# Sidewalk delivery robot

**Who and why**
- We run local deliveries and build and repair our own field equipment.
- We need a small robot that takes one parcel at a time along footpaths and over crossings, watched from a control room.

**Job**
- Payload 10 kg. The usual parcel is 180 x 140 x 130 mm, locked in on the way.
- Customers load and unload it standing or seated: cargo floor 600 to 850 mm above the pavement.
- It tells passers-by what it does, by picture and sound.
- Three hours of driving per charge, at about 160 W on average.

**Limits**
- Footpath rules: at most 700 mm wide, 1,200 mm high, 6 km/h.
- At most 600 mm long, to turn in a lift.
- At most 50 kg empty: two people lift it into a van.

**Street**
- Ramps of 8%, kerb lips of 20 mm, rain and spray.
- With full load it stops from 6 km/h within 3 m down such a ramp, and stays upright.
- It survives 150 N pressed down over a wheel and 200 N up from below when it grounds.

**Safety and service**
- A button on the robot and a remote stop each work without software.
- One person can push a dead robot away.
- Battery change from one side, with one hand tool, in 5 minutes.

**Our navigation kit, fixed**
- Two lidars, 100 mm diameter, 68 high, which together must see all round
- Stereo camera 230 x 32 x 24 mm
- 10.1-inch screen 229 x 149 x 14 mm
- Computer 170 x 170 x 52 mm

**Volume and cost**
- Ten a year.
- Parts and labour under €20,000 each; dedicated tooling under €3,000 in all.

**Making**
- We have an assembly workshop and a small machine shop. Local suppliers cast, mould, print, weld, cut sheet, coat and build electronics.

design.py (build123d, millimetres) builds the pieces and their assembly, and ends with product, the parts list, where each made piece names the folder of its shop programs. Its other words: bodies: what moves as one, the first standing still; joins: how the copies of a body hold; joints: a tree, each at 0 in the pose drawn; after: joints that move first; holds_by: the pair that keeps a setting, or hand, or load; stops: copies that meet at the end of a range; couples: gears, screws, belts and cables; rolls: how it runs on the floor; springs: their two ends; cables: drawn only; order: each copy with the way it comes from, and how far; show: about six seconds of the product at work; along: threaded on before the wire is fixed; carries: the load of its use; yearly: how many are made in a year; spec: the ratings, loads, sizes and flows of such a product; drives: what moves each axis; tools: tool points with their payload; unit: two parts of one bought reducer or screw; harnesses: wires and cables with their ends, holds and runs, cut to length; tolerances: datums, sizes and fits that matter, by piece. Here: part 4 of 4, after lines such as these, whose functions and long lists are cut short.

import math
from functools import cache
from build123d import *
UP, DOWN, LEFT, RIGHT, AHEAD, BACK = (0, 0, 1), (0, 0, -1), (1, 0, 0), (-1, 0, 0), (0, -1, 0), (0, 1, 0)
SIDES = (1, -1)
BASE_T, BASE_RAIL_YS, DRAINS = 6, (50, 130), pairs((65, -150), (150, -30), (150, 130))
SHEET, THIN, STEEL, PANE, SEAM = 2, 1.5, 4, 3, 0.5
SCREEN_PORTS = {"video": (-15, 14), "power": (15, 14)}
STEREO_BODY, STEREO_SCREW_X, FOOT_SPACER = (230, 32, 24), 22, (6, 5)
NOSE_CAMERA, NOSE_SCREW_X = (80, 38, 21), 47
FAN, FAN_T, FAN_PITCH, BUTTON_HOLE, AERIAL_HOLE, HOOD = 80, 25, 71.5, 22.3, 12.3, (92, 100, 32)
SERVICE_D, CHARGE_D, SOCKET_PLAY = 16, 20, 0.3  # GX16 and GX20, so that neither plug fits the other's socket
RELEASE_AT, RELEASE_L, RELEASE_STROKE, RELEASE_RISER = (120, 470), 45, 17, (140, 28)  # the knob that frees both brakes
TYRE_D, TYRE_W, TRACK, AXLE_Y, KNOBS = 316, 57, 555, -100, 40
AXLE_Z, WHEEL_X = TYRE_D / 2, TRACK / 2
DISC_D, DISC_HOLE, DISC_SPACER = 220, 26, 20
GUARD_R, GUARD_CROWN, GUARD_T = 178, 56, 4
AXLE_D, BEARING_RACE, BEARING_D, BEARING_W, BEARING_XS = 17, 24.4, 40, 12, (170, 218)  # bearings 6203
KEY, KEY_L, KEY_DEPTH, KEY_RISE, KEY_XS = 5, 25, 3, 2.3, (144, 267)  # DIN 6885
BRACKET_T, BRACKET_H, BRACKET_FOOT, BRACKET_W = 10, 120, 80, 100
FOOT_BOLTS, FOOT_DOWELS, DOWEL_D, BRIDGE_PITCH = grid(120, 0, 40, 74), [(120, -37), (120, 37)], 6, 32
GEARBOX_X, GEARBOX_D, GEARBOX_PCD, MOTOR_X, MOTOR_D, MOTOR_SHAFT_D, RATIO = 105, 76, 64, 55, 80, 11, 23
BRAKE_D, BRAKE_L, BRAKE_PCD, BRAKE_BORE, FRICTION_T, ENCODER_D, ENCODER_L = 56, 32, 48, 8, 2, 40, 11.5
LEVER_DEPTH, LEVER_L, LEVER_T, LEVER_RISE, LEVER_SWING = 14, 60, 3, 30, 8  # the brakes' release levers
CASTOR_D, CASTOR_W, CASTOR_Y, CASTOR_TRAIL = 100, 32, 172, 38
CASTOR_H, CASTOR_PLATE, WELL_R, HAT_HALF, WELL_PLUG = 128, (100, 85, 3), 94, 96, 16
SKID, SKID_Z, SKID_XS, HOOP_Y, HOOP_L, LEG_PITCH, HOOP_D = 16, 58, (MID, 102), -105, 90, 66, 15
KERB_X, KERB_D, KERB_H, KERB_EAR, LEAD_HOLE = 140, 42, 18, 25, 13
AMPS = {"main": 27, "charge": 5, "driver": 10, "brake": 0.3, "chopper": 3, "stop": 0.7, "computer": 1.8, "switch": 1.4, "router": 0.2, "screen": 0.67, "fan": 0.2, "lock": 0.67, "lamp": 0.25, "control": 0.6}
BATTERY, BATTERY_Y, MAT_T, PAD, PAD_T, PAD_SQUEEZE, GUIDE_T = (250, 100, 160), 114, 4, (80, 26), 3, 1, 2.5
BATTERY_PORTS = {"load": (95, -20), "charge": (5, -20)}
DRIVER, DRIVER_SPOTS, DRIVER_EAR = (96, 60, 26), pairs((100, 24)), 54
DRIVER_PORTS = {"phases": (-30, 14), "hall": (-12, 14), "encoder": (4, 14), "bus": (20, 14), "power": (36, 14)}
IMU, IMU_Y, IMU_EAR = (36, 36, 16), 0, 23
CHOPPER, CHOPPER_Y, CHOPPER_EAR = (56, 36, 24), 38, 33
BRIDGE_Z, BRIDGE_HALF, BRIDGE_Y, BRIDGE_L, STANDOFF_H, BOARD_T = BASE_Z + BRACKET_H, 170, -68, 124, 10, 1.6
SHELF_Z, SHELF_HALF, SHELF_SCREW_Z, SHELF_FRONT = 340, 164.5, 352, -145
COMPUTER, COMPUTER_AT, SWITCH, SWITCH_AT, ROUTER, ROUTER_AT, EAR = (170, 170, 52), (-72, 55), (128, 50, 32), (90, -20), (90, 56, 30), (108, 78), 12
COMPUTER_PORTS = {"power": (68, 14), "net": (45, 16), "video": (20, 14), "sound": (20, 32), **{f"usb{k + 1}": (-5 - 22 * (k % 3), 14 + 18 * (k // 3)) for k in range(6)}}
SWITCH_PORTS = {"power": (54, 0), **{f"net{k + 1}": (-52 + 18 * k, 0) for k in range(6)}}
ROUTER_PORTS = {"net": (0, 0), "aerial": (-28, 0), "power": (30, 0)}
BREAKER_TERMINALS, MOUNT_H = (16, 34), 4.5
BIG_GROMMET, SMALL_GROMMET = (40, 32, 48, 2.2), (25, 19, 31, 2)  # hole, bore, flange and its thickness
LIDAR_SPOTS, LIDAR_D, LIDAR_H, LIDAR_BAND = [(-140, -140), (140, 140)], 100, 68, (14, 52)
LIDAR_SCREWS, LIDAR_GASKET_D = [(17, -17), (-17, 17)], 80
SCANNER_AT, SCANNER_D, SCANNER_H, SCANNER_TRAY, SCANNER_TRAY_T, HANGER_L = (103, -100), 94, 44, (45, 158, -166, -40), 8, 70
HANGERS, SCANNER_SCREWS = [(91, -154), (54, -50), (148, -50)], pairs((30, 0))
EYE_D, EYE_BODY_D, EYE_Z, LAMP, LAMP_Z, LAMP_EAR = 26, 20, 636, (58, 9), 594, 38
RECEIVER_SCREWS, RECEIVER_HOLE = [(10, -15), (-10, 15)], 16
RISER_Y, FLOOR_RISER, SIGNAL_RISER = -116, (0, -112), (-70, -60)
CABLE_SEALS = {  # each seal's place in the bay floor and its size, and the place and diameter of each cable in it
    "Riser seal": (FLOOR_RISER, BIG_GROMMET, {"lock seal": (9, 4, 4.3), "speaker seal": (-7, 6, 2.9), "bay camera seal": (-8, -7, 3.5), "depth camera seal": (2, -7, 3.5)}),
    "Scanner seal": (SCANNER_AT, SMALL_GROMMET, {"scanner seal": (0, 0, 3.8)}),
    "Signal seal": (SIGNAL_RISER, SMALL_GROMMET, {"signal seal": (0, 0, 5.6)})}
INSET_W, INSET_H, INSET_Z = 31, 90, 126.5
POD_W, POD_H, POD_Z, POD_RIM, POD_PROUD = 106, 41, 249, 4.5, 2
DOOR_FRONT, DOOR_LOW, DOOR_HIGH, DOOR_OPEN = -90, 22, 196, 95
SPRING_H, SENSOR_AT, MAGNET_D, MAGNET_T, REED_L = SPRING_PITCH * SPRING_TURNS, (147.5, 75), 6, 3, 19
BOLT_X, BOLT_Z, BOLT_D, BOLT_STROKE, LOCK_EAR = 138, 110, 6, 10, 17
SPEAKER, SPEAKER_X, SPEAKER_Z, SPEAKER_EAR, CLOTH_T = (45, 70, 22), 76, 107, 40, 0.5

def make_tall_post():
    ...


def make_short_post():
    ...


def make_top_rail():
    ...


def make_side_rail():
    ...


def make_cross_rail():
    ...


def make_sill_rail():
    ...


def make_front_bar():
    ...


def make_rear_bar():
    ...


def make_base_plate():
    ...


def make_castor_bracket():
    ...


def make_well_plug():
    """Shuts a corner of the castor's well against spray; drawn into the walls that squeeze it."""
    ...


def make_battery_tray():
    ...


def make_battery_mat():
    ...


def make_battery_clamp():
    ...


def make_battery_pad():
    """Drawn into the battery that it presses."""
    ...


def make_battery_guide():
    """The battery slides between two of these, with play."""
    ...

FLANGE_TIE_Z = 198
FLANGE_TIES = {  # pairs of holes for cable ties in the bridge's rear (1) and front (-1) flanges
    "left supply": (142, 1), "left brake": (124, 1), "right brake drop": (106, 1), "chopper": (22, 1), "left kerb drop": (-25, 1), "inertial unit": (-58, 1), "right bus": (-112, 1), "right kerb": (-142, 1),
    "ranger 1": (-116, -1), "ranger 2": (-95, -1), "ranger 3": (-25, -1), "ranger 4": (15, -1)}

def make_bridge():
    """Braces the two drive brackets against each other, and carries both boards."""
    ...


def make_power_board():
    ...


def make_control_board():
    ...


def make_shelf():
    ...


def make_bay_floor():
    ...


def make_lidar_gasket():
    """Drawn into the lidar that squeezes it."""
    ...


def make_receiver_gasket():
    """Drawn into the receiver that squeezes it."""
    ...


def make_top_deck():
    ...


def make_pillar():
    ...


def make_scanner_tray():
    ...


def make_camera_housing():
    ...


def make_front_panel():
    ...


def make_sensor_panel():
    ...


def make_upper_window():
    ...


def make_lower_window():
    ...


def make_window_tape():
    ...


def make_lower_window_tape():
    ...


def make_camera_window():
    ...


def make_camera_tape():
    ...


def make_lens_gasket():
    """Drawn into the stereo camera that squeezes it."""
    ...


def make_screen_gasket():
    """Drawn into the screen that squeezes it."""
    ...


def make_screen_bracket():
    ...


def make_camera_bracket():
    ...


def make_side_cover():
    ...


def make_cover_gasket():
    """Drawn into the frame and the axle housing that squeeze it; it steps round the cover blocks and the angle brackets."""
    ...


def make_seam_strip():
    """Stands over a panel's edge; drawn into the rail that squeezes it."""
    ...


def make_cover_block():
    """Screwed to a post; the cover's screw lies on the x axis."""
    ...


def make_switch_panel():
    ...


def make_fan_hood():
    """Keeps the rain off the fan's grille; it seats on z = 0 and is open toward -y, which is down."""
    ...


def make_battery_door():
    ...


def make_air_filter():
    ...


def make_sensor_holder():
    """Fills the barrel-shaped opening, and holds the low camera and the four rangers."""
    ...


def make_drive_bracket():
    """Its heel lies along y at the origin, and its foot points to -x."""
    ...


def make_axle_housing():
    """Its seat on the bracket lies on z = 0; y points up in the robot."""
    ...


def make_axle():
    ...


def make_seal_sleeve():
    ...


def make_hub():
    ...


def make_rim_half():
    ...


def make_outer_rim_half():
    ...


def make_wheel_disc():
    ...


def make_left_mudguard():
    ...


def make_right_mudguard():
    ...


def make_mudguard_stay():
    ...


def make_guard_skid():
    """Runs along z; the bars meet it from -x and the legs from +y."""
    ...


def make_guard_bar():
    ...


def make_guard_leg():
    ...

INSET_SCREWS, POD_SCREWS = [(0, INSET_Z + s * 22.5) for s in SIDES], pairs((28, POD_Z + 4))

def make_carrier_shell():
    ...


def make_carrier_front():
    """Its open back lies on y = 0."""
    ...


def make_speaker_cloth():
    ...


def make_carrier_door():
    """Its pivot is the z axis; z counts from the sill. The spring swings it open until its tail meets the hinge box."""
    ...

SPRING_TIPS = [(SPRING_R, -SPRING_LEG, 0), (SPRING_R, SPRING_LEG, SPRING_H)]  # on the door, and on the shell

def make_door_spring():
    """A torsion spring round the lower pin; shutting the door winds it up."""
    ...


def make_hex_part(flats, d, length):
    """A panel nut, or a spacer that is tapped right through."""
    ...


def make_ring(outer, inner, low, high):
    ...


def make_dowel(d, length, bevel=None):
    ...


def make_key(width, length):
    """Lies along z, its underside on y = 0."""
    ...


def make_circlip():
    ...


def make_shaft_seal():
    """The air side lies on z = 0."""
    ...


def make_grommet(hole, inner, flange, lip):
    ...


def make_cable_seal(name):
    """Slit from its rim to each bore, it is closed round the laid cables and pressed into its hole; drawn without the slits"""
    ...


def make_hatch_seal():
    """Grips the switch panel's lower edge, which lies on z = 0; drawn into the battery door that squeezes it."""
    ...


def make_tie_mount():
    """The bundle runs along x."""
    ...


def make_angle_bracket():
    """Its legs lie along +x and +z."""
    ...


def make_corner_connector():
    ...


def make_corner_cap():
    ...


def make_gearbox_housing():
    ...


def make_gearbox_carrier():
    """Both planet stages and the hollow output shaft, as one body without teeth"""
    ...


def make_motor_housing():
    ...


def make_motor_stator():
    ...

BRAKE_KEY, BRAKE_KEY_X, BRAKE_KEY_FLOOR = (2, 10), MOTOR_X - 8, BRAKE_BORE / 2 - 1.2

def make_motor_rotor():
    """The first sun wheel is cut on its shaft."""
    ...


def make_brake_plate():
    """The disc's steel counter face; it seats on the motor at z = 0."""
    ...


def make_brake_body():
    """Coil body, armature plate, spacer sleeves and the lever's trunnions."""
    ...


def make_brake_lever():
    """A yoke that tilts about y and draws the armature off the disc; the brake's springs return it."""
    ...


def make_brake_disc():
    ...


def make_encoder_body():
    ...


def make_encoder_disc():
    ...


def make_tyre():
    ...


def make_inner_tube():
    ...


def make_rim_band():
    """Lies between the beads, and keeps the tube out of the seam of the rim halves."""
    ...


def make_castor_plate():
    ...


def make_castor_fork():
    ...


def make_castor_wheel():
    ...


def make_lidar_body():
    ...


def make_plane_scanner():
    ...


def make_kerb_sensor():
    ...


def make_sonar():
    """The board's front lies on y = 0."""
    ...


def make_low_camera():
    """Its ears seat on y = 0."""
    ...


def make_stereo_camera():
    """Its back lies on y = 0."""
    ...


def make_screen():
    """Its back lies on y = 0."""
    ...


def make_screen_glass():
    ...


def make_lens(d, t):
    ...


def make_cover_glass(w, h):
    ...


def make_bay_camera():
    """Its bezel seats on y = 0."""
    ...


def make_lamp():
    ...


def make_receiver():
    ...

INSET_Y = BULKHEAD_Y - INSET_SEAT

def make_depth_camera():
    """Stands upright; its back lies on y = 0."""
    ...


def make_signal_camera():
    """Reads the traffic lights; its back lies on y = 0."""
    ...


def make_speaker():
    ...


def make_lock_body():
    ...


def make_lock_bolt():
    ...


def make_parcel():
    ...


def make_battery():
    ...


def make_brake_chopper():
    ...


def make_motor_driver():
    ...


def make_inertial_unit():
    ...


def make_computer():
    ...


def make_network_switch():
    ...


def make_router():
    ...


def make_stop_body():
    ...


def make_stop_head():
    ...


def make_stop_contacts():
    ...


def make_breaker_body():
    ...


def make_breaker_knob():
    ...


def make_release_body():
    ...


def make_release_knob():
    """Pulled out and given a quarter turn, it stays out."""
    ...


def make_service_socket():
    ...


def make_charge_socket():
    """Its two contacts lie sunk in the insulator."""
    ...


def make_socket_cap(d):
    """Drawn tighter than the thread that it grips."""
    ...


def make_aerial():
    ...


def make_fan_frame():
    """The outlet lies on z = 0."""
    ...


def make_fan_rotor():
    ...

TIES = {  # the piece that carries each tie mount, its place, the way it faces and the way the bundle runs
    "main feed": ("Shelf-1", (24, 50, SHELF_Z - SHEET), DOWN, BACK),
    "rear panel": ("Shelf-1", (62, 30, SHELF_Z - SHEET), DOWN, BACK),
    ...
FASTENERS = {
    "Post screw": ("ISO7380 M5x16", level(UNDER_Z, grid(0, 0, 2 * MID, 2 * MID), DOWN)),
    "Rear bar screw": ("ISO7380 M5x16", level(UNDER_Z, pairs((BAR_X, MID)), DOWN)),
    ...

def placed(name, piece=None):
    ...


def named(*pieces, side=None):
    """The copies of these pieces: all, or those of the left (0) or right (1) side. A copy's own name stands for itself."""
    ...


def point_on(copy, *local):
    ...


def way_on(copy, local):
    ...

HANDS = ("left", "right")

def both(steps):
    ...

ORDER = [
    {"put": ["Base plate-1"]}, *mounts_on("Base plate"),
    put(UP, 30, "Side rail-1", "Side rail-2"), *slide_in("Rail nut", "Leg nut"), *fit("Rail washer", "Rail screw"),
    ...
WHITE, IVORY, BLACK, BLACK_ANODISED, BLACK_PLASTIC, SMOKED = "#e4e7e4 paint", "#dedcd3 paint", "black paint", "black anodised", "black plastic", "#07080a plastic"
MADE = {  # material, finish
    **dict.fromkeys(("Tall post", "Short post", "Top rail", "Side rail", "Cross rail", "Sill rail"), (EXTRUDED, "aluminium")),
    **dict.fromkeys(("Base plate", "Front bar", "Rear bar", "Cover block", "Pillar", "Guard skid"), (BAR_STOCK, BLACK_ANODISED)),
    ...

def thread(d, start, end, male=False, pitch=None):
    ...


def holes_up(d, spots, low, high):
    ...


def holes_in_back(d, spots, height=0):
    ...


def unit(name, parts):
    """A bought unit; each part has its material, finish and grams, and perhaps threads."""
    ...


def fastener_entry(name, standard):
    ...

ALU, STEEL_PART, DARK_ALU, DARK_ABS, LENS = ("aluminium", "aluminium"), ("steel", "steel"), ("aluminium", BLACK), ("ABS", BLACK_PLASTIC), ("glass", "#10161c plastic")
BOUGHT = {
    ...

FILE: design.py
    **unit("emergency stop button 22 mm, twist release, 2 NC, IP65", {
        "Stop button body": ("PA6", "yellow plastic", 14, [thread(22, (0, 0, -0.5), (0, 0, -13), True, 1.5)]), "Stop button head": ("PA6", "red plastic", 14),
        "Stop button nut": ("PA6", BLACK_PLASTIC, 4, [thread(22, (0, 0, 0), (0, 0, -6), pitch=1.5)]), "Stop button contacts": ("PA6", BLACK_PLASTIC, 28)}),
    **unit("two-pole rotary main switch with circuit breaker 30 A 48 V DC, 22 mm", {
        "Main switch body": ("PA6", BLACK_PLASTIC, 80, [thread(22, (0, 0, -SHEET), (0, 0, 8), True, 1.5)]), "Main switch knob": ("PA6", "red plastic", 5),
        "Main switch nut": ("PA6", BLACK_PLASTIC, 3, [thread(22, (0, 0, 0), (0, 0, 5), pitch=1.5)])}),
    **unit("GX16 panel socket, 4 pins, 5 A", {"Service socket": ("zinc", "nickel", 11, [thread(SERVICE_D, (0, 0, -SHEET), (0, 0, 9.5), True, 1)])}),
    **unit("GX20 panel socket, 2 sunk female contacts, 10 A", {"Charge socket": ("zinc", "nickel", 20, [thread(CHARGE_D, (0, 0, -SHEET), (0, 0, 9.5), True, 1)])}),
    **unit("dust cap for a GX20 socket, EPDM", {"Charge cap": ("rubber", "black rubber", 1.8)}),
    **unit("panel nut M20 x 1", {"Charge nut": ("brass", "nickel", 2.4, [thread(CHARGE_D, (0, 0, 0), (0, 0, 2), pitch=1)])}),
    **unit("dust cap for a GX16 socket, EPDM", {"Socket cap": ("rubber", "black rubber", 1.3)}),
    **unit("panel nut M16 x 1", {"Socket nut": ("brass", "nickel", 1.4, [thread(SERVICE_D, (0, 0, 0), (0, 0, 2), pitch=1)])}),
    **unit("cellular puck aerial, stud M12", {"Aerial": ("ASA", BLACK_PLASTIC, 40, [thread(12, (0, 0, 0), (0, 0, -12), True, 1)])}),
    **unit("panel nut M12 x 1", {"Aerial nut": ("brass", "nickel", 4, [thread(12, (0, 0, 0), (0, 0, 4), pitch=1)])}),
    **unit("axial fan 80 x 25, 12 V 2.4 W", {"Fan frame": ("PBT-GF30", BLACK_PLASTIC, 44), "Fan rotor": ("PBT-GF30", BLACK_PLASTIC, 30)}),
    **unit("16-channel lidar, PoE 8 W, IP67", {"Lidar": (*ALU, 760, holes_up(5, LIDAR_SCREWS, 0, 10)), "Lidar window": ("PC", "#0c1a16 plastic", 48)}),
    **unit("plane laser scanner, PoE 4 W, IP65", {"Plane scanner": ("PC", "#3c3d42 plastic", 260, holes_up(4, SCANNER_SCREWS, 0, 9.5))}),
    **unit("wide-angle camera, USB, 5 V 1 W", {"Bay camera": ("aluminium", "chrome", 28), "Bay camera lens": (*LENS, 2)}),
    **unit("LED lamp 12 V 3 W with smoked lens", {"Lamp": ("PC", "#1b1c1e plastic", 6)}),
    **unit("remote stop receiver 5 V 0.5 W with two 2 A contacts that open on a stop or a lost link, IP65", {"Stop receiver": ("ASA", BLACK_PLASTIC, 60, holes_up(4, RECEIVER_SCREWS, 0, 7)), "Receiver lamp": ("PC", "white plastic", 0.2)}),
    **unit("boxed loudspeaker 4 ohm 3 W", {"Speaker": (*DARK_ABS, 50)}),
    **unit("depth camera, USB, 5 V 3 W", {"Depth camera": (*DARK_ALU, 95, holes_in_back(3, INSET_SCREWS, INSET_Z)), "Depth camera lens": (*LENS, 0.9),
                                           "Depth camera lamp": ("PC", "#8d9096 plastic", 0.1), "Depth camera window": ("glass", "#3a3d44 plastic", 1.4)}),
    **unit("traffic light camera with microphones, USB, 5 V 2 W", {"Signal camera": ("ASA", BLACK_PLASTIC, 80, holes_in_back(3, POD_SCREWS, POD_Z)), "Signal camera lens": ("glass", "#59633f plastic", 1)}),
    **unit("solenoid bolt lock 12 V 8 W, spring-shot, stroke 10", {"Lock body": ("steel", "zinc steel", 70), "Lock bolt": ("stainless steel 304", "stainless steel", 9)}),
    **unit("recessed reed contact 6 x 19", {"Door switch": ("ABS", "white plastic", 1)}),
    "Door magnet": {"bought": f"MAGNET {MAGNET_D}x{MAGNET_T}"},
    **unit("parcel", {"Parcel": ("card", "#b58a55 paint", 1000)}),
}
BOUGHT["Circlip"]["flexible"] = True
BOUGHT["Parcel"]["prop"] = True


def joined(how, piece, *hosts):
    """The copies of a piece, shared evenly among the hosts."""
    guests, hosts = named(piece), named(*hosts)
    return [[guest, hosts[k * len(hosts) // len(guests)], how] for k, guest in enumerate(guests)]

JOINS = [
    *(join for piece, *hosts in (
        ("Corner cap", "Corner connector"), ("Socket cap", "Service socket"), ("Charge cap", "Charge socket"), ("Bracket dowel", "Drive bracket"), ("Shaft seal", "Axle housing"), ("Inboard bearing inner ring", "Axle"), ("Outboard bearing inner ring", "Axle"),
        ("Encoder disc", "Motor rotor"), ("Mudguard insert", "Left mudguard", "Right mudguard"), ("Clamp nut", "Battery tray"), ("Board standoff", "Bridge"), ("Shelf nut", "Shelf"), ("Unit nut", "Shelf"),
        ("Bezel nut", "Screen bracket"), ("Camera bracket nut", "Camera bracket"), ("Foot insert", "Carrier shell"), ("Carrier insert", "Carrier shell"), ("Hood insert", "Fan hood"),
    ) for join in joined("press", piece, *hosts)),
    # Foams, mat, guides and tie mounts are self-adhesive; filter and cloths are stuck on by their rims only.
    # The door pins and the magnet are set in epoxy; rangers, bay camera and door switch in silicone, which peels off for a change.
    *(join for piece, *hosts in (
        ("Window tape", "Front panel"), ("Window tape", "Upper window"), *(("Lower window tape", host) for host in ("Front panel", "Sensor panel", "Lower window")),
        ("Seam strip", "Front panel", "Switch panel"), ("Hatch seal", "Switch panel"), ("Cover gasket", "Side cover"), ("Lens gasket", "Camera window"),
        ("Door pin", "Carrier shell"), ("Door switch", "Carrier shell"), ("Door magnet", "Carrier door"),
        ("Camera tape", "Front panel"), ("Camera tape", "Camera window"), ("Screen gasket", "Front panel"), ("Front sonar", "Sensor holder"), ("Side sonar", "Sensor holder"),
        ("Well plug", "Base plate"), ("Battery mat", "Battery tray"), ("Battery guide", "Battery tray"), ("Battery pad", "Battery clamp"), ("Air filter", "Battery door"), ("Bay camera", "Camera housing"), ("Speaker cloth", "Carrier front"),
    ) for join in joined("glue", piece, *hosts)),
    *([copy, host, "glue"] for copy, (host, *_) in zip(named("Cable tie mount"), TIES.values())),
    ["Parcel-1", "Carrier shell-1", "rests"],
]
WHEEL_PARTS = ("Axle", "Gearbox carrier", "Gearbox key", "Hub key", "Inboard bearing inner ring", "Outboard bearing inner ring", "Seal sleeve", "Hub", "Axle washer", "Axle nut",
               "Rim half", "Outer rim half", "Rim band", "Tyre", "Inner tube", "Hub screw", "Rim screw", "Rim nut", "Disc spacer", "Wheel disc", "Disc screw")
ROTOR_PARTS = ("Motor rotor", "Brake key", "Brake disc", "Encoder disc")


# ---------------------------------------------------------------- Wiring
def on_board(board, ref, **more):
    return {"board": f"{board} board-1", "ref": ref, "keyed": "by label and length", **more}


def end_on(copy, by, point, out, row=LEFT, **more):
    """An end on a unit, in the unit's own coordinates."""
    return {"on": copy, "by": by, "at": point_on(copy, *point), "out": way_on(copy, out), "row": way_on(copy, row), **more}


def on_driver(side, port, plug):
    return end_on(f"Motor driver-{side + 1}", plug, (*DRIVER_PORTS[port], DRIVER[2]), UP, BACK, keyed="by label and length")


def on_computer(port, plug, **more):
    x, z = COMPUTER_PORTS[port]
    return end_on("Computer-1", plug, (x, -COMPUTER[1] / 2, z), AHEAD, **more)


def on_switch(port, plug="RJ45", **more):
    return end_on("Network switch-1", plug, (*SWITCH_PORTS[port], SWITCH[2]), UP, **more)


def on_router(port, plug, **more):
    return end_on("Router-1", plug, (*ROUTER_PORTS[port], ROUTER[2]), UP, **more)


def on_screen(port, plug):
    x, z = SCREEN_PORTS[port]
    return end_on("Screen-1", plug, (x, 0, z), BACK)


def on_battery(port, plug):
    return end_on("Battery-1", plug, (*BATTERY_PORTS[port], BATTERY[2]), UP, after="Battery-1")


def on_main_switch(deep):
    return end_on("Main switch body-1", "ferrule", (0, -22, -deep), AHEAD, pitch=18)


SEALED = {cable: (f"{seal}-1", hole) for seal, (*_, cables) in CABLE_SEALS.items() for cable, hole in cables.items()}


def tie(name, lift):
    if name in FLANGE_TIES:
        x, edge = FLANGE_TIES[name]
        return {"tie": "Bridge-1", "at": (x, BRIDGE_Y + edge * (BRIDGE_L / 2 + lift), FLANGE_TIE_Z), "along": UP}
    if name in SEALED:
        seal, (x, y, _) = SEALED[name]
        return {"by": seal, "at": point_on(seal, x, y, -SHEET / 2), "along": UP, "after": seal}
    mount = f"Cable tie mount-{list(TIES).index(name) + 1}"
    return {"tie": mount, "at": point_on(mount, 0, 0, MOUNT_H + lift), "along": way_on(mount, LEFT)}


def harness(name, after, ends, runs, lift=2.5, holds=None, cover=None, **conductors):
    holds = {stop: tie(stop, lift) for run in runs for stop in run if stop in TIES | FLANGE_TIES | SEALED} | (holds or {})
    return {"name": name, "after": after, "ends": ends, "holds": holds, "runs": [{"via": run, "cover": cover} if cover else run for run in runs], **conductors}


def loom(name, after, a, b, way, size, nets, amps, colours=("red", "black"), **more):
    """Single wires from pin to like pin."""
    wires = [[net, f"a.{pin}", f"b.{pin}", f"{size} {colour}", amps] for pin, (net, colour) in enumerate(zip(nets, colours), 1)]
    return harness(name, after, {"a": a, "b": b}, [["a", *way, "b"]], wires=wires, **more)


def ready_cable(name, after, a, b, way, kind, **more):
    return harness(name, after, {"a": a, "b": b}, [["a", *way, "b"]], cables=[{**kind, "from": "a", "to": "b"}], **more)


USB, ETHERNET = {"kind": "USB cable", "d": 3.5, "amps": 0.6}, {"kind": "Cat6 slim patch cable", "d": 3.8, "amps": 0.2}
MINUS_FIRST, FOUR = ("black", "red"), ("red", "yellow", "white", "black")


def serial(name):
    return ["+5V_OUT", f"{name}_TX", f"{name}_RX", "GND"]


DRIVE_WAYS = [
    {"supply": [95, (137, -14, 258), "left supply", 90], "phases": [120, (72, 15, 160)], "hall": [120, (90, 15, 152)], "encoder": [220, (18, -20, 166), (85, 30, 178)],
     "brake": [125, (122, -45, 252), (120, -12, 245), "left brake", 165, (112, 0, 170), (45, -30, 168)], "bus": [145, (-50, -5, 250), (-35, 40, 215), "left bus", 190, (100, 48, 190)],
     "kerb": [100, (-28, -20, 250), "left kerb drop", 170, (10, 16, 140), (36, -20, 105), "left kerb", 165, (125, -28, 108), (KERB_X, AXLE_Y + 16, 110), (KERB_X, AXLE_Y, 100)]},
    {"supply": [210, (118, -30, 272), (80, 30, 250), "right supply", 160, (-55, 45, 210)], "phases": [135, (-90, -10, 158), (-124, 26, 152)], "hall": [115, (-95, -20, 144), (-108, 20, 135)],
     "encoder": [185, (-20, -20, 156), (-82, 22, 158)], "brake": [145, (112, -55, 254), (104, -12, 246), "right brake drop", 80, (98, -10, 184), (80, -22, 196), "right brake", 140, (-15, -22, 186)],
     "bus": [85, (-116, -14, 248), "right bus", 105], "kerb": [95, (-140, -22, 250), "right kerb", 190, (-143, -18, 125), (-KERB_X, AXLE_Y + 16, 110), (-KERB_X, AXLE_Y, 100)]},
]


def drive_looms(side, hand):
    ways, letter, title, motor = DRIVE_WAYS[side], hand[0].upper(), hand.title(), f"Motor housing-{side + 1}"
    rear = Vector(LEFT).rotate(Axis.Z, -SIDES[side] * LEVER_RISE)
    return [
        loom(f"{title} driver supply", "@bridge", on_board("Power", f"J{2 + side}"), on_driver(side, "power", "XT30"), ways["supply"],
             "AWG16 silicone", ["GND", f"V{hand.upper()}"], AMPS["driver"], MINUS_FIRST, lift=3.2),
        loom(f"{title} motor phases", "Driver screw-1", end_on(motor, "lead", (MOTOR_D / 2 + 4, 0, MOTOR_X + 21), LEFT, UP), on_driver(side, "phases", "MR30"), ways["phases"],
             "AWG16 silicone", [f"{phase}_{letter}" for phase in "UVW"], AMPS["driver"], ("yellow", "green", "blue")),
        loom(f"{title} Hall sensors", "Driver screw-1", end_on(motor, "lead", (MOTOR_D / 2 + 4, 0, MOTOR_X + 37), LEFT, UP), on_driver(side, "hall", "JST PH 5"), ways["hall"],
             "AWG26", [f"HALL_{letter}_{pin}" for pin in ("5V", "A", "B", "C", "0V")], 0.03, ("red", "yellow", "green", "blue", "black"), cover="sleeve"),
        loom(f"{title} encoder", "Driver screw-1", end_on(f"Encoder body-{side + 1}", "lead", (ENCODER_D / 2 + 6, 0, -ENCODER_L / 2), LEFT, BACK), on_driver(side, "encoder", "JST GH 4"), ways["encoder"],
             "AWG28", [f"ENC_{letter}_{pin}" for pin in ("5V", "A", "B", "0V")], 0.05, FOUR, cover="sleeve"),
        loom(f"{title} brake", "@bridge", on_board("Power", f"J{4 + side}"), end_on(f"Brake body-{side + 1}", "lead", rear * BRAKE_D / 2 - Vector(0, 0, 26), rear, UP), ways["brake"],
             "AWG22", ["STOP1", f"BRAKE_{letter}_LOW"], AMPS["brake"], cover="twisted", lift=1.8),
        loom(f"{title} driver bus", "@bridge", on_board("Control", f"J{3 + side}"), on_driver(side, "bus", "JST PH 6"), ways["bus"],
             "AWG26", ["CAN_H", "CAN_L", "GND", f"FAULT_{letter}", "ENABLE"], 0.05, ("yellow", "green", "black", "white", "orange"), cover="twisted", lift=1.8),
        loom(f"{title} kerb sensor", "@bridge", on_board("Control", f"J{9 + side}"), end_on(f"Kerb sensor-{side + 1}", "lead", (0, 0, 0), UP), ways["kerb"],
             "AWG26", serial(f"KERB_{letter}"), 0.1, FOUR, cover="sleeve"),
    ]


RANGER_WAYS = {"Side sonar-2": [80, (-118, -120, 246), "ranger 1", 80], "Front sonar-2": [80, (-101, -120, 246), "ranger 2", 85],
               "Front sonar-1": [95, (-50, -126, 246), "ranger 3", 145, (55, -138, 150)], "Side sonar-1": [130, (-15, -124, 254), "ranger 4", 135, (85, -136, 165)]}
LINK = ["+5V", "GND", "MOTOR_ON", "BRAKE_OFF", "UNLOCK", "LAMP_ON", "VBAT_SENSE", "VLEFT_SENSE", "VRIGHT_SENSE", "ENABLE", "DOOR"]
PANEL_OFF = "Corner cap-1"  # the last step before the panels go on
# Rails:
#   VBAT    25.6 V  27 A    battery, through the two-pole 30 A main switch, to the power board
#   VLEFT, VRIGHT   10 A    VBAT through a relay (K1, K2) and 15 A each, to the motor drivers; at 22 A each for seconds the pack gives 49 A
#   VDUMP   25.6 V  3 A     VBAT through 5 A, to the brake chopper, which burns what a full pack refuses
#   STOP1   25.6 V  0.7 A   VBAT through 3 A and the first contacts of stop button and stop receiver, to relay coils, brakes and precharge resistors
#   STOP2   25.6 V  5 mA    through their second contacts and the release knob's switch; divided down, it is ENABLE for both drivers and for the common low side of relays and brakes
#   VSHELF  25.6 V  3.4 A   VBAT through 5 A, to computer, network switch and router
#   +12V    12 V    1.8 A   converter U2, to screen, fan, lock and lamp
#   +5V     5 V     0.6 A   converter U1, to the control board and, through 1 A, to its sensors
# Stop, category 0: either channel parts the drivers from the supply and closes the brakes at once, whatever the firmware does, and no motor can feed a brake.
# The brakes give 2 x 0.25 x 23 / 0.158 = 73 N, and the castor lifts at 120 N: the robot stops upright from 6 km/h in about a metre, and stands laden on 14%.
# In ordinary driving it slows at 0.8 m/s2, and the drivers' braking current is limited to the same 73 N. It drops off kerb lips at 0.6 m/s, so that the brakes may close there too.
# The control board reads both channels, and each rail before its relay closes.
# Each motor's phases, Hall sensors and encoder go to its driver, and the drivers by CAN to the control board.
# Rangers, kerb sensors, inertial unit, door switch and the stop receiver's status go to the control board, and that by USB to the computer.
# The cameras take their supply from the computer's USB, the lidars and the scanner from the network switch.
HARNESSES = [
    loom("Battery lead", PANEL_OFF, on_battery("load", "XT60"), on_main_switch(BREAKER_TERMINALS[0]), [180, (75, 105, 324), (52, 130, 330), (50, 138, 350)],
         "AWG12 silicone", ["PACK-", "PACK+"], AMPS["main"], MINUS_FIRST),
    loom("Main feed", PANEL_OFF, on_board("Power", "J1"), on_main_switch(BREAKER_TERMINALS[1]), [150, (12, -20, 310), "main feed", 190, (28, 95, 322), (38, 123, 334), (42, 126, 360)],
         "AWG12 silicone", ["GND", "VBAT"], AMPS["main"], MINUS_FIRST, lift=4.5),
    loom("Charge lead", PANEL_OFF, on_battery("charge", "XT30"), end_on("Charge socket-1", "solder", (0, 0, -SHEET - 7.5), DOWN, pitch=7), [200, (10, 115, 322), (32, 138, 328), (33, 139, 355), (26, 135, 410)],
         "AWG16 silicone", ["CHARGE-", "CHARGE+"], AMPS["charge"], MINUS_FIRST),
    *both(drive_looms),
    loom("Chopper", "@bridge", on_board("Power", "J13"), end_on("Brake chopper-1", "lead", (16, -8, CHOPPER[2]), UP), [100, (22, -12, 262), "chopper", 100],
         "AWG20", ["VDUMP", "GND"], AMPS["chopper"], cover="twisted"),
    loom("Board link", "@bridge", on_board("Power", "J11"), on_board("Control", "J1"), [85, (-21, -88, 264)],
         "AWG26", LINK, AMPS["control"], ("red", "black", "orange", "yellow", "green", "blue", "violet", "grey", "white", "brown", "pink")),
    loom("Inertial unit", "@bridge", on_board("Control", "J11"), end_on("Inertial unit-1", "JST PH 4", (0, 0, IMU[2]), UP), [80, (-64, -14, 244), "inertial unit", 115], "AWG26", serial("IMU"), 0.06, FOUR, cover="twisted"),
    *(loom(f"Ranger {k}", "@bridge", on_board("Control", f"J{4 + k}"), end_on(sonar, "JST PH 4", (0, BOARD_T + 6, 0), BACK, keyed="by label"), way,
           "AWG26", ["+5V_OUT", f"TRIG{k}", f"ECHO{k}", "GND"], 0.02, FOUR, cover="twisted") for k, (sonar, way) in enumerate(RANGER_WAYS.items(), 1)),
    loom("Stop receiver", "@bay", on_board("Control", "J12"), end_on("Stop receiver-1", "lead", (-3, 0, 0), DOWN, BACK), [370, (-120, -118, 325), (-119, -120, 360), (-77, -135, 520)],
         "AWG26", serial("REMOTE"), 0.1, FOUR, cover="sleeve"),
    loom("Remote stop", "@bay", on_board("Power", "J12"), end_on("Stop receiver-1", "lead", (3, 0, 0), DOWN, BACK), [450, (20, -110, 280), (64, -116, 325), (64, -118, 356), (-30, -78, 440), (-62, -128, 530)],
         "AWG24", ["BUTTON1", "STOP1", "BRAKED", "STOP2"], AMPS["stop"], ("red", "yellow", "orange", "white"), cover="sleeve"),
    harness("Shelf supply", "@shelf",
            {"board": on_board("Power", "J6"), **{name: port("power", "Micro-Fit 2", keyed="all three are alike") for name, port in (("computer", on_computer), ("switch", on_switch), ("router", on_router))}},
            [["board", 200, (62, -105, 315), (68, -104, 350), (66, -80, 360), "shelf supply", 70, (5, -66, 352), "computer"], ["shelf supply", 150, (120, -62, 385), "fork", 44, "switch"], ["fork", 150, (146, 40, 415), "router"]],
            holds={"fork": {"at": (144, -45, 412), "along": BACK}},
            wires=[[net, f"board.{k + 3 * pin}", f"{name}.{pin + 1}", f"AWG20 {colour}", AMPS[name]]
                   for k, name in enumerate(("computer", "switch", "router"), 1) for pin, (net, colour) in enumerate((("VSHELF", "red"), ("GND", "black")))]),
    harness("Rear panel", PANEL_OFF,
            {"stop": on_board("Power", "J7"), "cooling": on_board("Power", "J9"), "fan": end_on("Fan frame-1", "lead", (-FAN / 2, -20, -12), RIGHT, BACK),
             "release": end_on("Release body-1", "lead", (6, 0, -RELEASE_L), DOWN, BACK),
             **{name: end_on("Stop button contacts-1", "ferrule", (0, s * 19, -39), (0, s, 0), pitch=10) for name, s in (("upper", 1), ("lower", -1))}},
            [["stop", 170, (52, -50, 300), "rear panel", 215, (56, 95, 326), (52, 124, 332), (52, 124, 360), "fork", 65, "lower"], ["cooling", 175, (78, -50, 300), "rear panel"],
             ["fork", 175, (14, 112, 520), (4, 128, 555), "upper"], ["fork", 115, (-15, 135, 462), "fan"], ["fork", 145, (45, 108, 468), (95, 108, 472), "release"]],
            holds={"fork": {"at": (20, 118, 432), "along": UP}},
            wires=[*([net, f"stop.{2 * k - 1 + pin}", f"{end}.{k}", f"AWG22 {colour}", AMPS["stop"]] for k in (1, 2) for pin, (net, end, colour) in enumerate((("VAUX", "lower", "red"), (f"BUTTON{k}", "upper", "yellow")))),
                   ["BUTTON2", "stop.5", "release.1", "AWG24 orange", 0.01], ["BRAKED", "stop.6", "release.2", "AWG24 white", 0.01],
                   ["+12V", "cooling.1", "fan.1", "AWG24 red", AMPS["fan"]], ["GND", "cooling.2", "fan.2", "AWG24 black", AMPS["fan"]]], cover="braid"),
    loom("Screen supply", PANEL_OFF, on_board("Power", "J8"), on_screen("power", "Micro-Fit 2"), [275, (74, -120, 325), (72, -120, 360), (40, -100, 410)], "AWG22", ["+12V", "GND"], AMPS["screen"], cover="twisted"),
    harness("Lock and lamp", "Lock screw-1",
            {"board": on_board("Power", "J10", after="@deck"), "lock": end_on("Lock body-1", "lead", (-10, -14, 0), RIGHT, BACK), "lamp": end_on("Lamp-1", "JST PH 2", (12, 8, 0), BACK, after="@deck"),
             "door": end_on("Door switch-1", "lead", (0, 0, REED_L), UP)},
            [["board", 360, (84, -112, 325), (84, -112, 360), (80, -100, 530), "lock tie", 70, (20, -104, 548), "lock seal", 25, "fork", 200, (5, -114, 660), (12, -114, 692), "bulkhead", 85, (112, -112, 760), "lock"],
             ["fork", 85, (12, -125, 618), "lamp"], ["bulkhead", 75, (128, -122, 742), "door"]],
            holds={"fork": {"at": (9, -108, 595), "along": UP}},
            wires=[*([net, f"board.{first + pin}", f"{name}.{pin + 1}", f"AWG24 {colour}", AMPS[name]]
                     for name, first in (("lock", 1), ("lamp", 4)) for pin, (net, colour) in enumerate((("+12V", "red"), (f"{name.upper()}_LOW", "black")))),
                   ["DOOR", "board.6", "door.1", "AWG26 white", 0.001], ["GND", "board.7", "door.2", "AWG26 black", 0.001]], cover="sleeve"),
    harness("Speakers", "Speaker screw-1",
            {"sound": on_computer("sound", "JST PH 4", after="@deck"), **{hand: end_on(f"Speaker-{k + 1}", "lead", (-SIDES[k] * 13, -12, -SPEAKER[1] / 2), DOWN) for k, hand in enumerate(HANDS)}},
            [["sound", 235, (-45, -62, 410), "speaker seal", 125, (-4, -112, 660), "fork", 95, (40, -110, 715), "left"], ["fork", 90, (-45, -112, 715), "right"]],
            holds={"fork": {"at": (-4, -112, 690), "along": UP}},
            wires=[[f"SPEAKER_{hand.upper()}{pole}", f"sound.{2 * k + pin}", f"{hand}.{pin}", f"AWG26 {colour}", 0.5]
                   for k, hand in enumerate(HANDS) for pin, pole, colour in ((1, "+", "red"), (2, "-", "black"))], cover="sleeve"),

    ready_cable("Control USB", "@shelf", on_board("Control", "J2"), on_computer("usb1", "USB-A"), [180, (-85, -92, 305), (-102, -106, 338), (-92, -88, 364)], USB),
    ready_cable("Low camera", "@shelf", end_on("Low camera-1", "USB-C", (-28, 5, NOSE_CAMERA[1] / 2), UP), on_computer("usb2", "USB-A"),
                [300, (-34, -146, 228), (-50, -120, 285), (-100, -120, 322), (-104, -118, 352), (-102, -90, 372)], USB),
    ready_cable("Stereo camera", PANEL_OFF, end_on("Stereo camera-1", "USB-C", (-75, 0, -8), BACK), on_computer("usb3", "USB-A"),
                [210, (-90, -85, 278), (-116, -92, 300), (-116, -106, 338), (-120, -86, 364)], USB),
    ready_cable("Bay camera", "@bay", end_on("Bay camera-1", "lead", (0, 24, 0), BACK), on_computer("usb4", "USB-A"), [85, (-6, -124, 615), "bay camera seal", 250, (-66, -100, 410)], USB),
    ready_cable("Depth camera", "Depth camera screw-1", end_on("Depth camera-1", "USB-C", (0, RISER_Y - INSET_Y, (1 - INSET_H) / 2), DOWN), on_computer("usb5", "USB-A", after="@deck"),
                [175, (0, -120, 670), "depth camera seal", 270, (-20, -120, 500), (-92, -104, 415)], USB),
    ready_cable("Signal camera", "@deck", end_on("Signal camera-1", "USB-C", (0, 0, 2), BACK), on_computer("usb6", "USB-A"),
                [165, (25, -25, 922), "roof", 250, (146, 100, 906), (160, 146, 850), "signal rear", 315, (70, 192, 690), (50, 188, 630), (12, 115, 590), "signal floor",
                 185, (-55, -20, 615), "signal seal", 260, (-110, -112, 440)], {**USB, "d": 5}, cover="braid", lift=3.4,
                holds={"roof": {"by": "tape", "on": "Carrier shell-1", "at": (95, 45, 919), "along": (1, 1, 0)}}),
    ready_cable("Video", PANEL_OFF, on_screen("video", "HDMI"), on_computer("video", "HDMI"), [190, (2, -100, 410), (10, -105, 372), (-35, -100, 354)], {"kind": "HDMI slim cable", "d": 3.5}),
    ready_cable("Computer network", "@shelf", on_computer("net", "RJ45"), on_switch("net1"), [180, (-22, -78, 385), (10, -50, 432)], ETHERNET),
    ready_cable("Front lidar", "@bay", end_on("Lidar-1", "lead", (0, 0, -8), DOWN), on_switch("net2"), [230, (-132, -100, 520), (-95, -28, 548), "front lidar", 230, (45, -20, 520)], ETHERNET, lift=2),
    ready_cable("Service port", PANEL_OFF, end_on("Service socket-1", "lead", (0, 0, -SHEET - 7.5), DOWN), on_switch("net3"), [305, (112, 125, 440), (85, 30, 490)], ETHERNET),  # two pairs are soldered to the socket
    ready_cable("Plane scanner", "@deck", end_on("Plane scanner-1", "lead", (0, 0, -6), DOWN), on_switch("net4"), [22, "scanner seal", 205, (96, -50, 470)], ETHERNET),
    ready_cable("Router network", "@shelf", on_router("net", "RJ45"), on_switch("net5"), [155, (109, 29, 440)], ETHERNET),
    ready_cable("Rear lidar", "@bay", end_on("Lidar-2", "lead", (0, 0, -8), DOWN), on_switch("net6"), [255, (136, 70, 490)], ETHERNET),
    ready_cable("Aerial", PANEL_OFF, end_on("Aerial-1", "lead", (0, 0, -12), DOWN), on_router("aerial", "SMA"), [160, "aerial tie", 215, (66, 38, 520)], {"kind": "coax RG174", "d": 2.8}, lift=1.5),
]
# One Bowden cable frees both brakes: its sheath pushes the left lever, and its wire pulls the right one.
RELEASE_WAY = [["frame", point_on("Release body-1", 0, 0, -RELEASE_L), AHEAD], ["frame", [*RELEASE_RISER, SHELF_Z + 20], DOWN], ["frame", [*RELEASE_RISER, 240], DOWN],
               ["frame", [118, -24, 178], (-0.6, -0.8, 0)], ["left lever", point_on("Brake lever-1", LEVER_L, 0, LEVER_T / 2), RIGHT]]
RELEASE_CABLE = [{"d": 5, "finish": BLACK_PLASTIC, "through": RELEASE_WAY},
                 {"d": 1.5, "finish": "stainless steel", "through": [["release", point_on("Release knob-1", 0, 0, 5 - RELEASE_L), AHEAD], *RELEASE_WAY,
                                                                     ["right lever", point_on("Brake lever-2", LEVER_L, 0, LEVER_T / 2), RIGHT]]}]


if __name__ == "__main__":
    assembly = Compound(children=[
        *placed("Base plate", make_base_plate()),  # Base plate
        *placed("Tall post", make_tall_post()),  # Tall post
        *placed("Short post", make_short_post()),  # Short post
        *placed("Side rail", make_side_rail()),  # Side rail
        *placed("Cross rail", make_cross_rail()),  # Cross rail
        *placed("Sill rail", make_sill_rail()),  # Sill rail
        *placed("Front bar", make_front_bar()),  # Front bar
        *placed("Rear bar", make_rear_bar()),  # Rear bar
        *placed("Angle bracket", make_angle_bracket()),  # Angle bracket
        *placed("Top rail", make_top_rail()),  # Top rail
        *placed("Corner connector", make_corner_connector()),  # Corner connector
        *placed("Corner cap", make_corner_cap()),  # Corner cap
        *placed("Bay floor", make_bay_floor()),  # Bay floor
        *placed("Top deck", make_top_deck()),  # Top deck
        *placed("Pillar", make_pillar()),  # Pillar
        *placed("Cover block", make_cover_block()),  # Cover block
        *placed("Side cover", make_side_cover()),  # Side cover
        *placed("Cover gasket", make_cover_gasket()),  # Cover gasket
        *placed("Drive bracket", make_drive_bracket()),  # Drive bracket
        *placed("Bracket dowel", make_dowel(DOWEL_D, BASE_T + BRACKET_T)),  # Bracket dowel
        *placed("Gearbox housing", make_gearbox_housing()),  # Gearbox housing
        *placed("Gearbox carrier", make_gearbox_carrier()),  # Gearbox carrier
        *placed("Motor housing", make_motor_housing()),  # Motor housing
        *placed("Motor stator", make_motor_stator()),  # Motor stator
        *placed("Motor rotor", make_motor_rotor()),  # Motor rotor
        *placed("Brake key", make_key(*BRAKE_KEY)),  # Brake key
        *placed("Brake body", make_brake_body()),  # Brake body
        *placed("Brake plate", make_brake_plate()),  # Brake plate
        *placed("Brake lever", make_brake_lever()),  # Brake lever
        *placed("Brake disc", make_brake_disc()),  # Brake disc
        *placed("Encoder body", make_encoder_body()),  # Encoder body
        *placed("Encoder disc", make_encoder_disc()),  # Encoder disc
        *placed("Axle housing", make_axle_housing()),  # Axle housing
        *placed("Axle", make_axle()),  # Axle
        *placed("Gearbox key", make_key(KEY, KEY_L)),  # Gearbox key
        *placed("Hub key", make_key(KEY, KEY_L)),  # Hub key
        *placed("Inboard bearing inner ring", make_ring(BEARING_RACE, AXLE_D, 0, BEARING_W)),  # Inboard bearing inner ring
        *placed("Inboard bearing outer ring", make_ring(BEARING_D, BEARING_RACE + 0.5, 0, BEARING_W)),  # Inboard bearing outer ring
        *placed("Outboard bearing inner ring", make_ring(BEARING_RACE, AXLE_D, 0, BEARING_W)),  # Outboard bearing inner ring
        *placed("Outboard bearing outer ring", make_ring(BEARING_D, BEARING_RACE + 0.5, 0, BEARING_W)),  # Outboard bearing outer ring
        *placed("Circlip", make_circlip()),  # Circlip
        *placed("Shaft seal", make_shaft_seal()),  # Shaft seal
        *placed("Seal sleeve", make_seal_sleeve()),  # Seal sleeve
        *placed("Hub", make_hub()),  # Hub
        *placed("Rim half", make_rim_half()),  # Rim half
        *placed("Outer rim half", make_outer_rim_half()),  # Outer rim half
        *placed("Rim band", make_rim_band()),  # Rim band
        *placed("Tyre", make_tyre()),  # Tyre
        *placed("Inner tube", make_inner_tube()),  # Inner tube
        *placed("Disc spacer", make_hex_part(8, 5, DISC_SPACER)),  # Disc spacer
        *placed("Wheel disc", make_wheel_disc()),  # Wheel disc
        *placed("Mudguard stay", make_mudguard_stay()),  # Mudguard stay
        *placed("Left mudguard", make_left_mudguard()),  # Left mudguard
        *placed("Right mudguard", make_right_mudguard()),  # Right mudguard
        *placed("Castor bracket", make_castor_bracket()),  # Castor bracket
        *placed("Castor plate", make_castor_plate()),  # Castor plate
        *placed("Castor fork", make_castor_fork()),  # Castor fork
        *placed("Castor wheel", make_castor_wheel()),  # Castor wheel
        *placed("Well plug", make_well_plug()),  # Well plug
        *placed("Guard skid", make_guard_skid()),  # Guard skid
        *placed("Guard bar", make_guard_bar()),  # Guard bar
        *placed("Guard leg", make_guard_leg()),  # Guard leg
        *placed("Kerb sensor", make_kerb_sensor()),  # Kerb sensor
        *placed("Battery tray", make_battery_tray()),  # Battery tray
        *placed("Battery mat", make_battery_mat()),  # Battery mat
        *placed("Battery", make_battery()),  # Battery
        *placed("Battery clamp", make_battery_clamp()),  # Battery clamp
        *placed("Battery pad", make_battery_pad()),  # Battery pad
        *placed("Battery guide", make_battery_guide()),  # Battery guide
        *placed("Motor driver", make_motor_driver()),  # Motor driver
        *placed("Inertial unit", make_inertial_unit()),  # Inertial unit
        *placed("Brake chopper", make_brake_chopper()),  # Brake chopper
        *placed("Bridge", make_bridge()),  # Bridge
        *placed("Power board", make_power_board()),  # Power board
        *placed("Control board", make_control_board()),  # Control board
        *placed("Shelf", make_shelf()),  # Shelf
        *placed("Computer", make_computer()),  # Computer
        *placed("Network switch", make_network_switch()),  # Network switch
        *placed("Router", make_router()),  # Router
        *placed("Shelf grommet", make_grommet(*BIG_GROMMET)),  # Shelf grommet
        *placed("Cable tie mount", make_tie_mount()),  # Cable tie mount
        *placed("Riser seal", make_cable_seal("Riser seal")),  # Riser seal
        *placed("Scanner seal", make_cable_seal("Scanner seal")),  # Scanner seal
        *placed("Signal seal", make_cable_seal("Signal seal")),  # Signal seal
        *placed("Small grommet", make_grommet(*SMALL_GROMMET)),  # Small grommet
        *placed("Sensor holder", make_sensor_holder()),  # Sensor holder
        *placed("Front sonar", make_sonar()),  # Front sonar
        *placed("Side sonar", make_sonar()),  # Side sonar
        *placed("Low camera", make_low_camera()),  # Low camera
        *placed("Sensor panel", make_sensor_panel()),  # Sensor panel
        *placed("Lower window", make_lower_window()),  # Lower window
        *placed("Front panel", make_front_panel()),  # Front panel
        *placed("Upper window", make_upper_window()),  # Upper window
        *placed("Window tape", make_window_tape()),  # Window tape
        *placed("Lower window tape", make_lower_window_tape()),  # Lower window tape
        *placed("Seam strip", make_seam_strip()),  # Seam strip
        *placed("Hatch seal", make_hatch_seal()),  # Hatch seal
        *placed("Camera tape", make_camera_tape()),  # Camera tape
        *placed("Camera window", make_camera_window()),  # Camera window
        *placed("Lens gasket", make_lens_gasket()),  # Lens gasket
        *placed("Screen gasket", make_screen_gasket()),  # Screen gasket
        *placed("Screen bracket", make_screen_bracket()),  # Screen bracket
        *placed("Screen", make_screen()),  # Screen
        *placed("Screen glass", make_screen_glass()),  # Screen glass
        *placed("Camera bracket", make_camera_bracket()),  # Camera bracket
        *placed("Camera spacer", make_ring(FOOT_SPACER[0], 3.2, 0, FOOT_SPACER[1])),  # Camera spacer
        *placed("Stereo camera", make_stereo_camera()),  # Stereo camera
        *placed("Switch panel", make_switch_panel()),  # Switch panel
        *placed("Battery door", make_battery_door()),  # Battery door
        *placed("Air filter", make_air_filter()),  # Air filter
        *placed("Stop button body", make_stop_body()),  # Stop button body
        *placed("Stop button head", make_stop_head()),  # Stop button head
        *placed("Stop button contacts", make_stop_contacts()),  # Stop button contacts
        *placed("Stop button nut", make_ring(29, 22, -6, 0)),  # Stop button nut
        *placed("Main switch body", make_breaker_body()),  # Main switch body
        *placed("Main switch knob", make_breaker_knob()),  # Main switch knob
        *placed("Main switch nut", make_ring(29, 22, 0, 5)),  # Main switch nut
        *placed("Release body", make_release_body()),  # Release body
        *placed("Release knob", make_release_knob()),  # Release knob
        *placed("Release nut", make_ring(29, 22, -6, 0)),  # Release nut
        *placed("Charge socket", make_charge_socket()),  # Charge socket
        *placed("Charge nut", make_hex_part(23, CHARGE_D, 2)),  # Charge nut
        *placed("Charge cap", make_socket_cap(CHARGE_D)),  # Charge cap
        *placed("Service socket", make_service_socket()),  # Service socket
        *placed("Socket nut", make_hex_part(18, SERVICE_D, 2)),  # Socket nut
        *placed("Socket cap", make_socket_cap(SERVICE_D)),  # Socket cap
        *placed("Aerial", make_aerial()),  # Aerial
        *placed("Aerial nut", make_hex_part(17, 12, 4)),  # Aerial nut
        *placed("Fan frame", make_fan_frame()),  # Fan frame
        *placed("Fan rotor", make_fan_rotor()),  # Fan rotor
        *placed("Fan hood", make_fan_hood()),  # Fan hood
        *placed("Lidar gasket", make_lidar_gasket()),  # Lidar gasket
        *placed("Lidar", make_lidar_body()),  # Lidar
        *placed("Lidar window", make_ring(LIDAR_D - 1, LIDAR_D - 8, *LIDAR_BAND)),  # Lidar window
        *placed("Camera housing", make_camera_housing()),  # Camera housing
        *placed("Bay camera", make_bay_camera()),  # Bay camera
        *placed("Bay camera lens", make_lens(EYE_D - 8, 2.5)),  # Bay camera lens
        *placed("Lamp", make_lamp()),  # Lamp
        *placed("Receiver gasket", make_receiver_gasket()),  # Receiver gasket
        *placed("Stop receiver", make_receiver()),  # Stop receiver
        *placed("Receiver lamp", make_lens(8, 3)),  # Receiver lamp
        *placed("Tray hanger", make_hex_part(7, 4, HANGER_L)),  # Tray hanger
        *placed("Scanner tray", make_scanner_tray()),  # Scanner tray
        *placed("Plane scanner", make_plane_scanner()),  # Plane scanner
        *placed("Carrier shell", make_carrier_shell()),  # Carrier shell
        *placed("Carrier front", make_carrier_front()),  # Carrier front
        *placed("Carrier door", make_carrier_door()),  # Carrier door
        *placed("Door spring", make_door_spring()),  # Door spring
        *placed("Door magnet", make_dowel(MAGNET_D, MAGNET_T, 0.2)),  # Door magnet
        *placed("Door switch", make_dowel(MAGNET_D, REED_L)),  # Door switch
        *placed("Speaker cloth", make_speaker_cloth()),  # Speaker cloth
        *placed("Speaker", make_speaker()),  # Speaker
        *placed("Depth camera", make_depth_camera()),  # Depth camera
        *placed("Depth camera lens", make_lens(22, 1)),  # Depth camera lens
        *placed("Depth camera lamp", make_cover_glass(22, 5)),  # Depth camera lamp
        *placed("Depth camera window", make_cover_glass(14, 42)),  # Depth camera window
        *placed("Signal camera", make_signal_camera()),  # Signal camera
        *placed("Signal camera lens", make_lens(20, 1.5)),  # Signal camera lens
        *placed("Lock body", make_lock_body()),  # Lock body
        *placed("Lock bolt", make_lock_bolt()),  # Lock bolt
        *placed("Parcel", make_parcel()),  # Parcel
        *placed("Post screw"),  # Post screw
        *placed("Rear bar screw"),  # Rear bar screw
        *placed("Sill screw"),  # Sill screw
        *placed("Rail washer"),  # Rail washer
        *placed("Rail screw"),  # Rail screw
        *placed("Rail nut"),  # Rail nut
        *placed("Bar screw"),  # Bar screw
        *placed("Bar nut"),  # Bar nut
        *placed("Cross rail screw"),  # Cross rail screw
        *placed("Angle rail screw"),  # Angle rail screw
        *placed("Angle rail nut"),  # Angle rail nut
        *placed("Angle post screw"),  # Angle post screw
        *placed("Angle post nut"),  # Angle post nut
        *placed("Block screw"),  # Block screw
        *placed("Block nut"),  # Block nut
        *placed("Cover screw"),  # Cover screw
        *placed("Floor screw"),  # Floor screw
        *placed("Floor nut"),  # Floor nut
        *placed("Deck screw"),  # Deck screw
        *placed("Deck nut"),  # Deck nut
        *placed("Top rail screw"),  # Top rail screw
        *placed("Post top screw"),  # Post top screw
        *placed("Pillar screw"),  # Pillar screw
        *placed("Dome nut"),  # Dome nut
        *placed("Bracket screw"),  # Bracket screw
        *placed("Gearbox screw"),  # Gearbox screw
        *placed("Housing screw"),  # Housing screw
        *placed("Blanking screw"),  # Blanking screw
        *placed("Brake screw"),  # Brake screw
        *placed("Axle washer"),  # Axle washer
        *placed("Axle nut"),  # Axle nut
        *placed("Hub screw"),  # Hub screw
        *placed("Rim screw"),  # Rim screw
        *placed("Rim nut"),  # Rim nut
        *placed("Disc screw"),  # Disc screw
        *placed("Stay screw"),  # Stay screw
        *placed("Mudguard insert"),  # Mudguard insert
        *placed("Mudguard screw"),  # Mudguard screw
        *placed("Castor screw"),  # Castor screw
        *placed("Castor nut"),  # Castor nut
        *placed("Castor bracket screw"),  # Castor bracket screw
        *placed("Castor bracket nut"),  # Castor bracket nut
        *placed("Guard screw"),  # Guard screw
        *placed("Leg screw"),  # Leg screw
        *placed("Leg nut"),  # Leg nut
        *placed("Kerb sensor screw"),  # Kerb sensor screw
        *placed("Tray screw"),  # Tray screw
        *placed("Clamp screw"),  # Clamp screw
        *placed("Clamp nut"),  # Clamp nut
        *placed("Driver screw"),  # Driver screw
        *placed("Inertial unit screw"),  # Inertial unit screw
        *placed("Chopper screw"),  # Chopper screw
        *placed("Bridge screw"),  # Bridge screw
        *placed("Board standoff"),  # Board standoff
        *placed("Board screw"),  # Board screw
        *placed("Shelf screw"),  # Shelf screw
        *placed("Shelf nut"),  # Shelf nut
        *placed("Unit screw"),  # Unit screw
        *placed("Unit nut"),  # Unit nut
        *placed("Holder screw"),  # Holder screw

        *placed("Holder nut"),  # Holder nut
        *placed("Low camera screw"),  # Low camera screw
        *placed("Front screw"),  # Front screw
        *placed("Bezel screw"),  # Bezel screw
        *placed("Bezel nut"),  # Bezel nut
        *placed("Screen screw"),  # Screen screw
        *placed("Camera bracket screw"),  # Camera bracket screw
        *placed("Camera bracket nut"),  # Camera bracket nut
        *placed("Stereo camera screw"),  # Stereo camera screw
        *placed("Switch panel screw"),  # Switch panel screw
        *placed("Battery door screw"),  # Battery door screw
        *placed("Fan screw"),  # Fan screw
        *placed("Hood insert"),  # Hood insert
        *placed("Lidar screw"),  # Lidar screw
        *placed("Receiver screw"),  # Receiver screw
        *placed("Camera housing screw"),  # Camera housing screw
        *placed("Lamp screw"),  # Lamp screw
        *placed("Upper hanger screw"),  # Upper hanger screw
        *placed("Lower hanger screw"),  # Lower hanger screw
        *placed("Scanner screw"),  # Scanner screw
        *placed("Carrier screw"),  # Carrier screw
        *placed("Foot insert"),  # Foot insert
        *placed("Carrier insert"),  # Carrier insert
        *placed("Carrier front screw"),  # Carrier front screw
        *placed("Depth camera screw"),  # Depth camera screw
        *placed("Signal camera screw"),  # Signal camera screw
        *placed("Speaker screw"),  # Speaker screw
        *placed("Lock screw"),  # Lock screw
        *placed("Door pin"),  # Door pin
    ])

product = {
    "name": "Sidewalk delivery robot",
    "yearly": 10,
    "pieces": {
        **{name: {"folder": name.lower().replace(" ", "_"), "material": material, "finish": finish} for name, (material, finish) in MADE.items()},
        **BOUGHT,
        **{name: fastener_entry(name, standard) for name, (standard, _) in FASTENERS.items()},
    },
    "bodies": {
        "frame": ["Base plate-1"],
        **{f"{hand} wheel": named(*WHEEL_PARTS, side=side) for side, hand in enumerate(HANDS)},
        **{f"{hand} rotor": named(*ROTOR_PARTS, side=side) for side, hand in enumerate(HANDS)},
        "castor fork": ["Castor fork-1"], "castor wheel": ["Castor wheel-1"], "door": ["Carrier door-1", "Door magnet-1"], "bolt": ["Lock bolt-1"],
        "fan": ["Fan rotor-1"], "stop button": ["Stop button head-1"], "main switch": ["Main switch knob-1"],
        "release": ["Release knob-1"], **{f"{hand} lever": named("Brake lever", side=side) for side, hand in enumerate(HANDS)},
    },
    "joins": JOINS,
    "joints": [
        *({"name": f"{hand} {part}", "type": "hinge", "on": "frame", "moves": f"{hand} {part}", "at": [s * x, AXLE_Y, AXLE_Z], "axis": LEFT}
          for s, hand in zip(SIDES, HANDS) for part, x in (("wheel", BEARING_XS[1]), ("rotor", GEARBOX_X))),
        {"name": "castor swivel", "type": "hinge", "on": "frame", "moves": "castor fork", "at": [0, CASTOR_Y, CASTOR_H - 10], "axis": UP},
        {"name": "castor wheel", "type": "hinge", "on": "castor fork", "moves": "castor wheel", "at": [0, CASTOR_Y + CASTOR_TRAIL, CASTOR_D / 2], "axis": LEFT},
        {"name": "bolt", "type": "slide", "on": "frame", "moves": "bolt", "at": point_on("Lock bolt-1"), "axis": AHEAD, "range": [0, BOLT_STROKE]},
        {"name": "door", "type": "hinge", "on": "frame", "moves": "door", "at": point_on("Carrier door-1"), "axis": UP, "range": [0, DOOR_OPEN], "after": {"bolt": BOLT_STROKE},
         "holds_by": ["Lock bolt-1", "Carrier door-1"]},  # it also slams shut on the sprung bolt
        {"name": "fan", "type": "hinge", "on": "frame", "moves": "fan", "at": point_on("Fan rotor-1", 0, 0, -FAN_T / 2), "axis": BACK},
        {"name": "stop button", "type": "slide", "on": "frame", "moves": "stop button", "at": point_on("Stop button head-1", 0, 0, 10), "axis": AHEAD, "range": [0, 5],
         "holds_by": ["Stop button body-1", "Stop button head-1"]},
        {"name": "main switch", "type": "hinge", "on": "frame", "moves": "main switch", "at": point_on("Main switch knob-1"), "axis": BACK, "range": [0, 90],
         "holds_by": ["Main switch body-1", "Main switch knob-1"]},
        {"name": "release", "type": "slide", "on": "frame", "moves": "release", "at": point_on("Release knob-1"), "axis": BACK, "range": [0, RELEASE_STROKE],
         "holds_by": ["Release body-1", "Release knob-1"]},
        *({"name": f"{hand} lever", "type": "hinge", "on": "frame", "moves": f"{hand} lever", "at": point_on(lever), "axis": way_on(lever, BACK), "range": [0, LEVER_SWING]}
          for hand, lever in zip(HANDS, named("Brake lever"))),
    ],
    "springs": [{"copy": "Door spring-1", "from": ["door", point_on("Door spring-1", *SPRING_TIPS[0])], "to": ["frame", point_on("Door spring-1", *SPRING_TIPS[1])]}],
    "stops": [{"joint": "door", "at": end, "between": ["Carrier door-1", "Carrier shell-1"]} for end in (0, DOOR_OPEN)],
    "couples": [
        *({"follows": f"{hand} rotor", "drive": f"{hand} wheel", "ratio": RATIO, "between": named("Motor rotor", "Gearbox carrier", side=side), "unit": True} for side, hand in enumerate(HANDS)),
        *({"follows": f"{hand} lever", "drive": "release", "ratio": LEVER_SWING / RELEASE_STROKE, "cable": True} for hand in HANDS),
    ],
    "cables": RELEASE_CABLE,
    "drives": [
        *({"joint": f"{hand} wheel", "by": named("Motor stator", "Motor rotor", side=side), "rated": 20, "peak": 45, "speed": 600, "brake": True} for side, hand in enumerate(HANDS)),
        {"joint": "bolt", "by": ["Lock body-1", "Lock bolt-1"], "rated": 5, "peak": 8, "speed": 100},
    ],
    "rolls": {"along": AHEAD, "wheels": [["left wheel", "Tyre-1"], ["right wheel", "Tyre-2"], ["castor wheel", "Castor wheel-1"]]},
    "tools": [{"on": "Carrier shell-1", "at": point_on("Parcel-1"), "payload_kg": 10}],
    "carries": [{"on": ["Carrier shell-1"], "newtons": 100}],
    "spec": {"grams": 40000, "volts": 25.6, "watts": 160, "run_hours": 3, "use": "vehicle, outdoor",
             "loads": [{"joint": "door", "newtons": 100}, {"on": "Left mudguard-1", "newtons": 150, "way": DOWN, "at": point_on("Left mudguard-1", 0, 0, GUARD_R)},
                       {"on": "Guard skid-2", "newtons": 200, "way": UP, "at": point_on("Guard skid-2", 0, -SKID / 2, 0)},
                       {"on": "Castor wheel-1", "newtons": 400, "way": UP, "at": [0, CASTOR_Y + CASTOR_TRAIL, 0]}]},
    "tolerances": {"together": [["Base plate", "Drive bracket"]]},  # the fitter reams the pin holes through both; the programs ream each alone
    "harnesses": HARNESSES,
    "order": ORDER,
    "show": [
        {"move": {"roll": 600, "fan": 1440}, "seconds": 1.6},
        {"move": {"bolt": BOLT_STROKE}, "seconds": 0.3},
        {"move": {"door": DOOR_OPEN}, "seconds": 0.9},
        {"move": {"door": 0}, "seconds": 0.9},
        {"move": {"bolt": 0}, "seconds": 0.3},
        {"move": {"roll": 300, "castor swivel": 180}, "seconds": 1.1},
        {"move": {"roll": 750, "castor swivel": 360, "fan": 2880}, "seconds": 1.3},
    ],
}
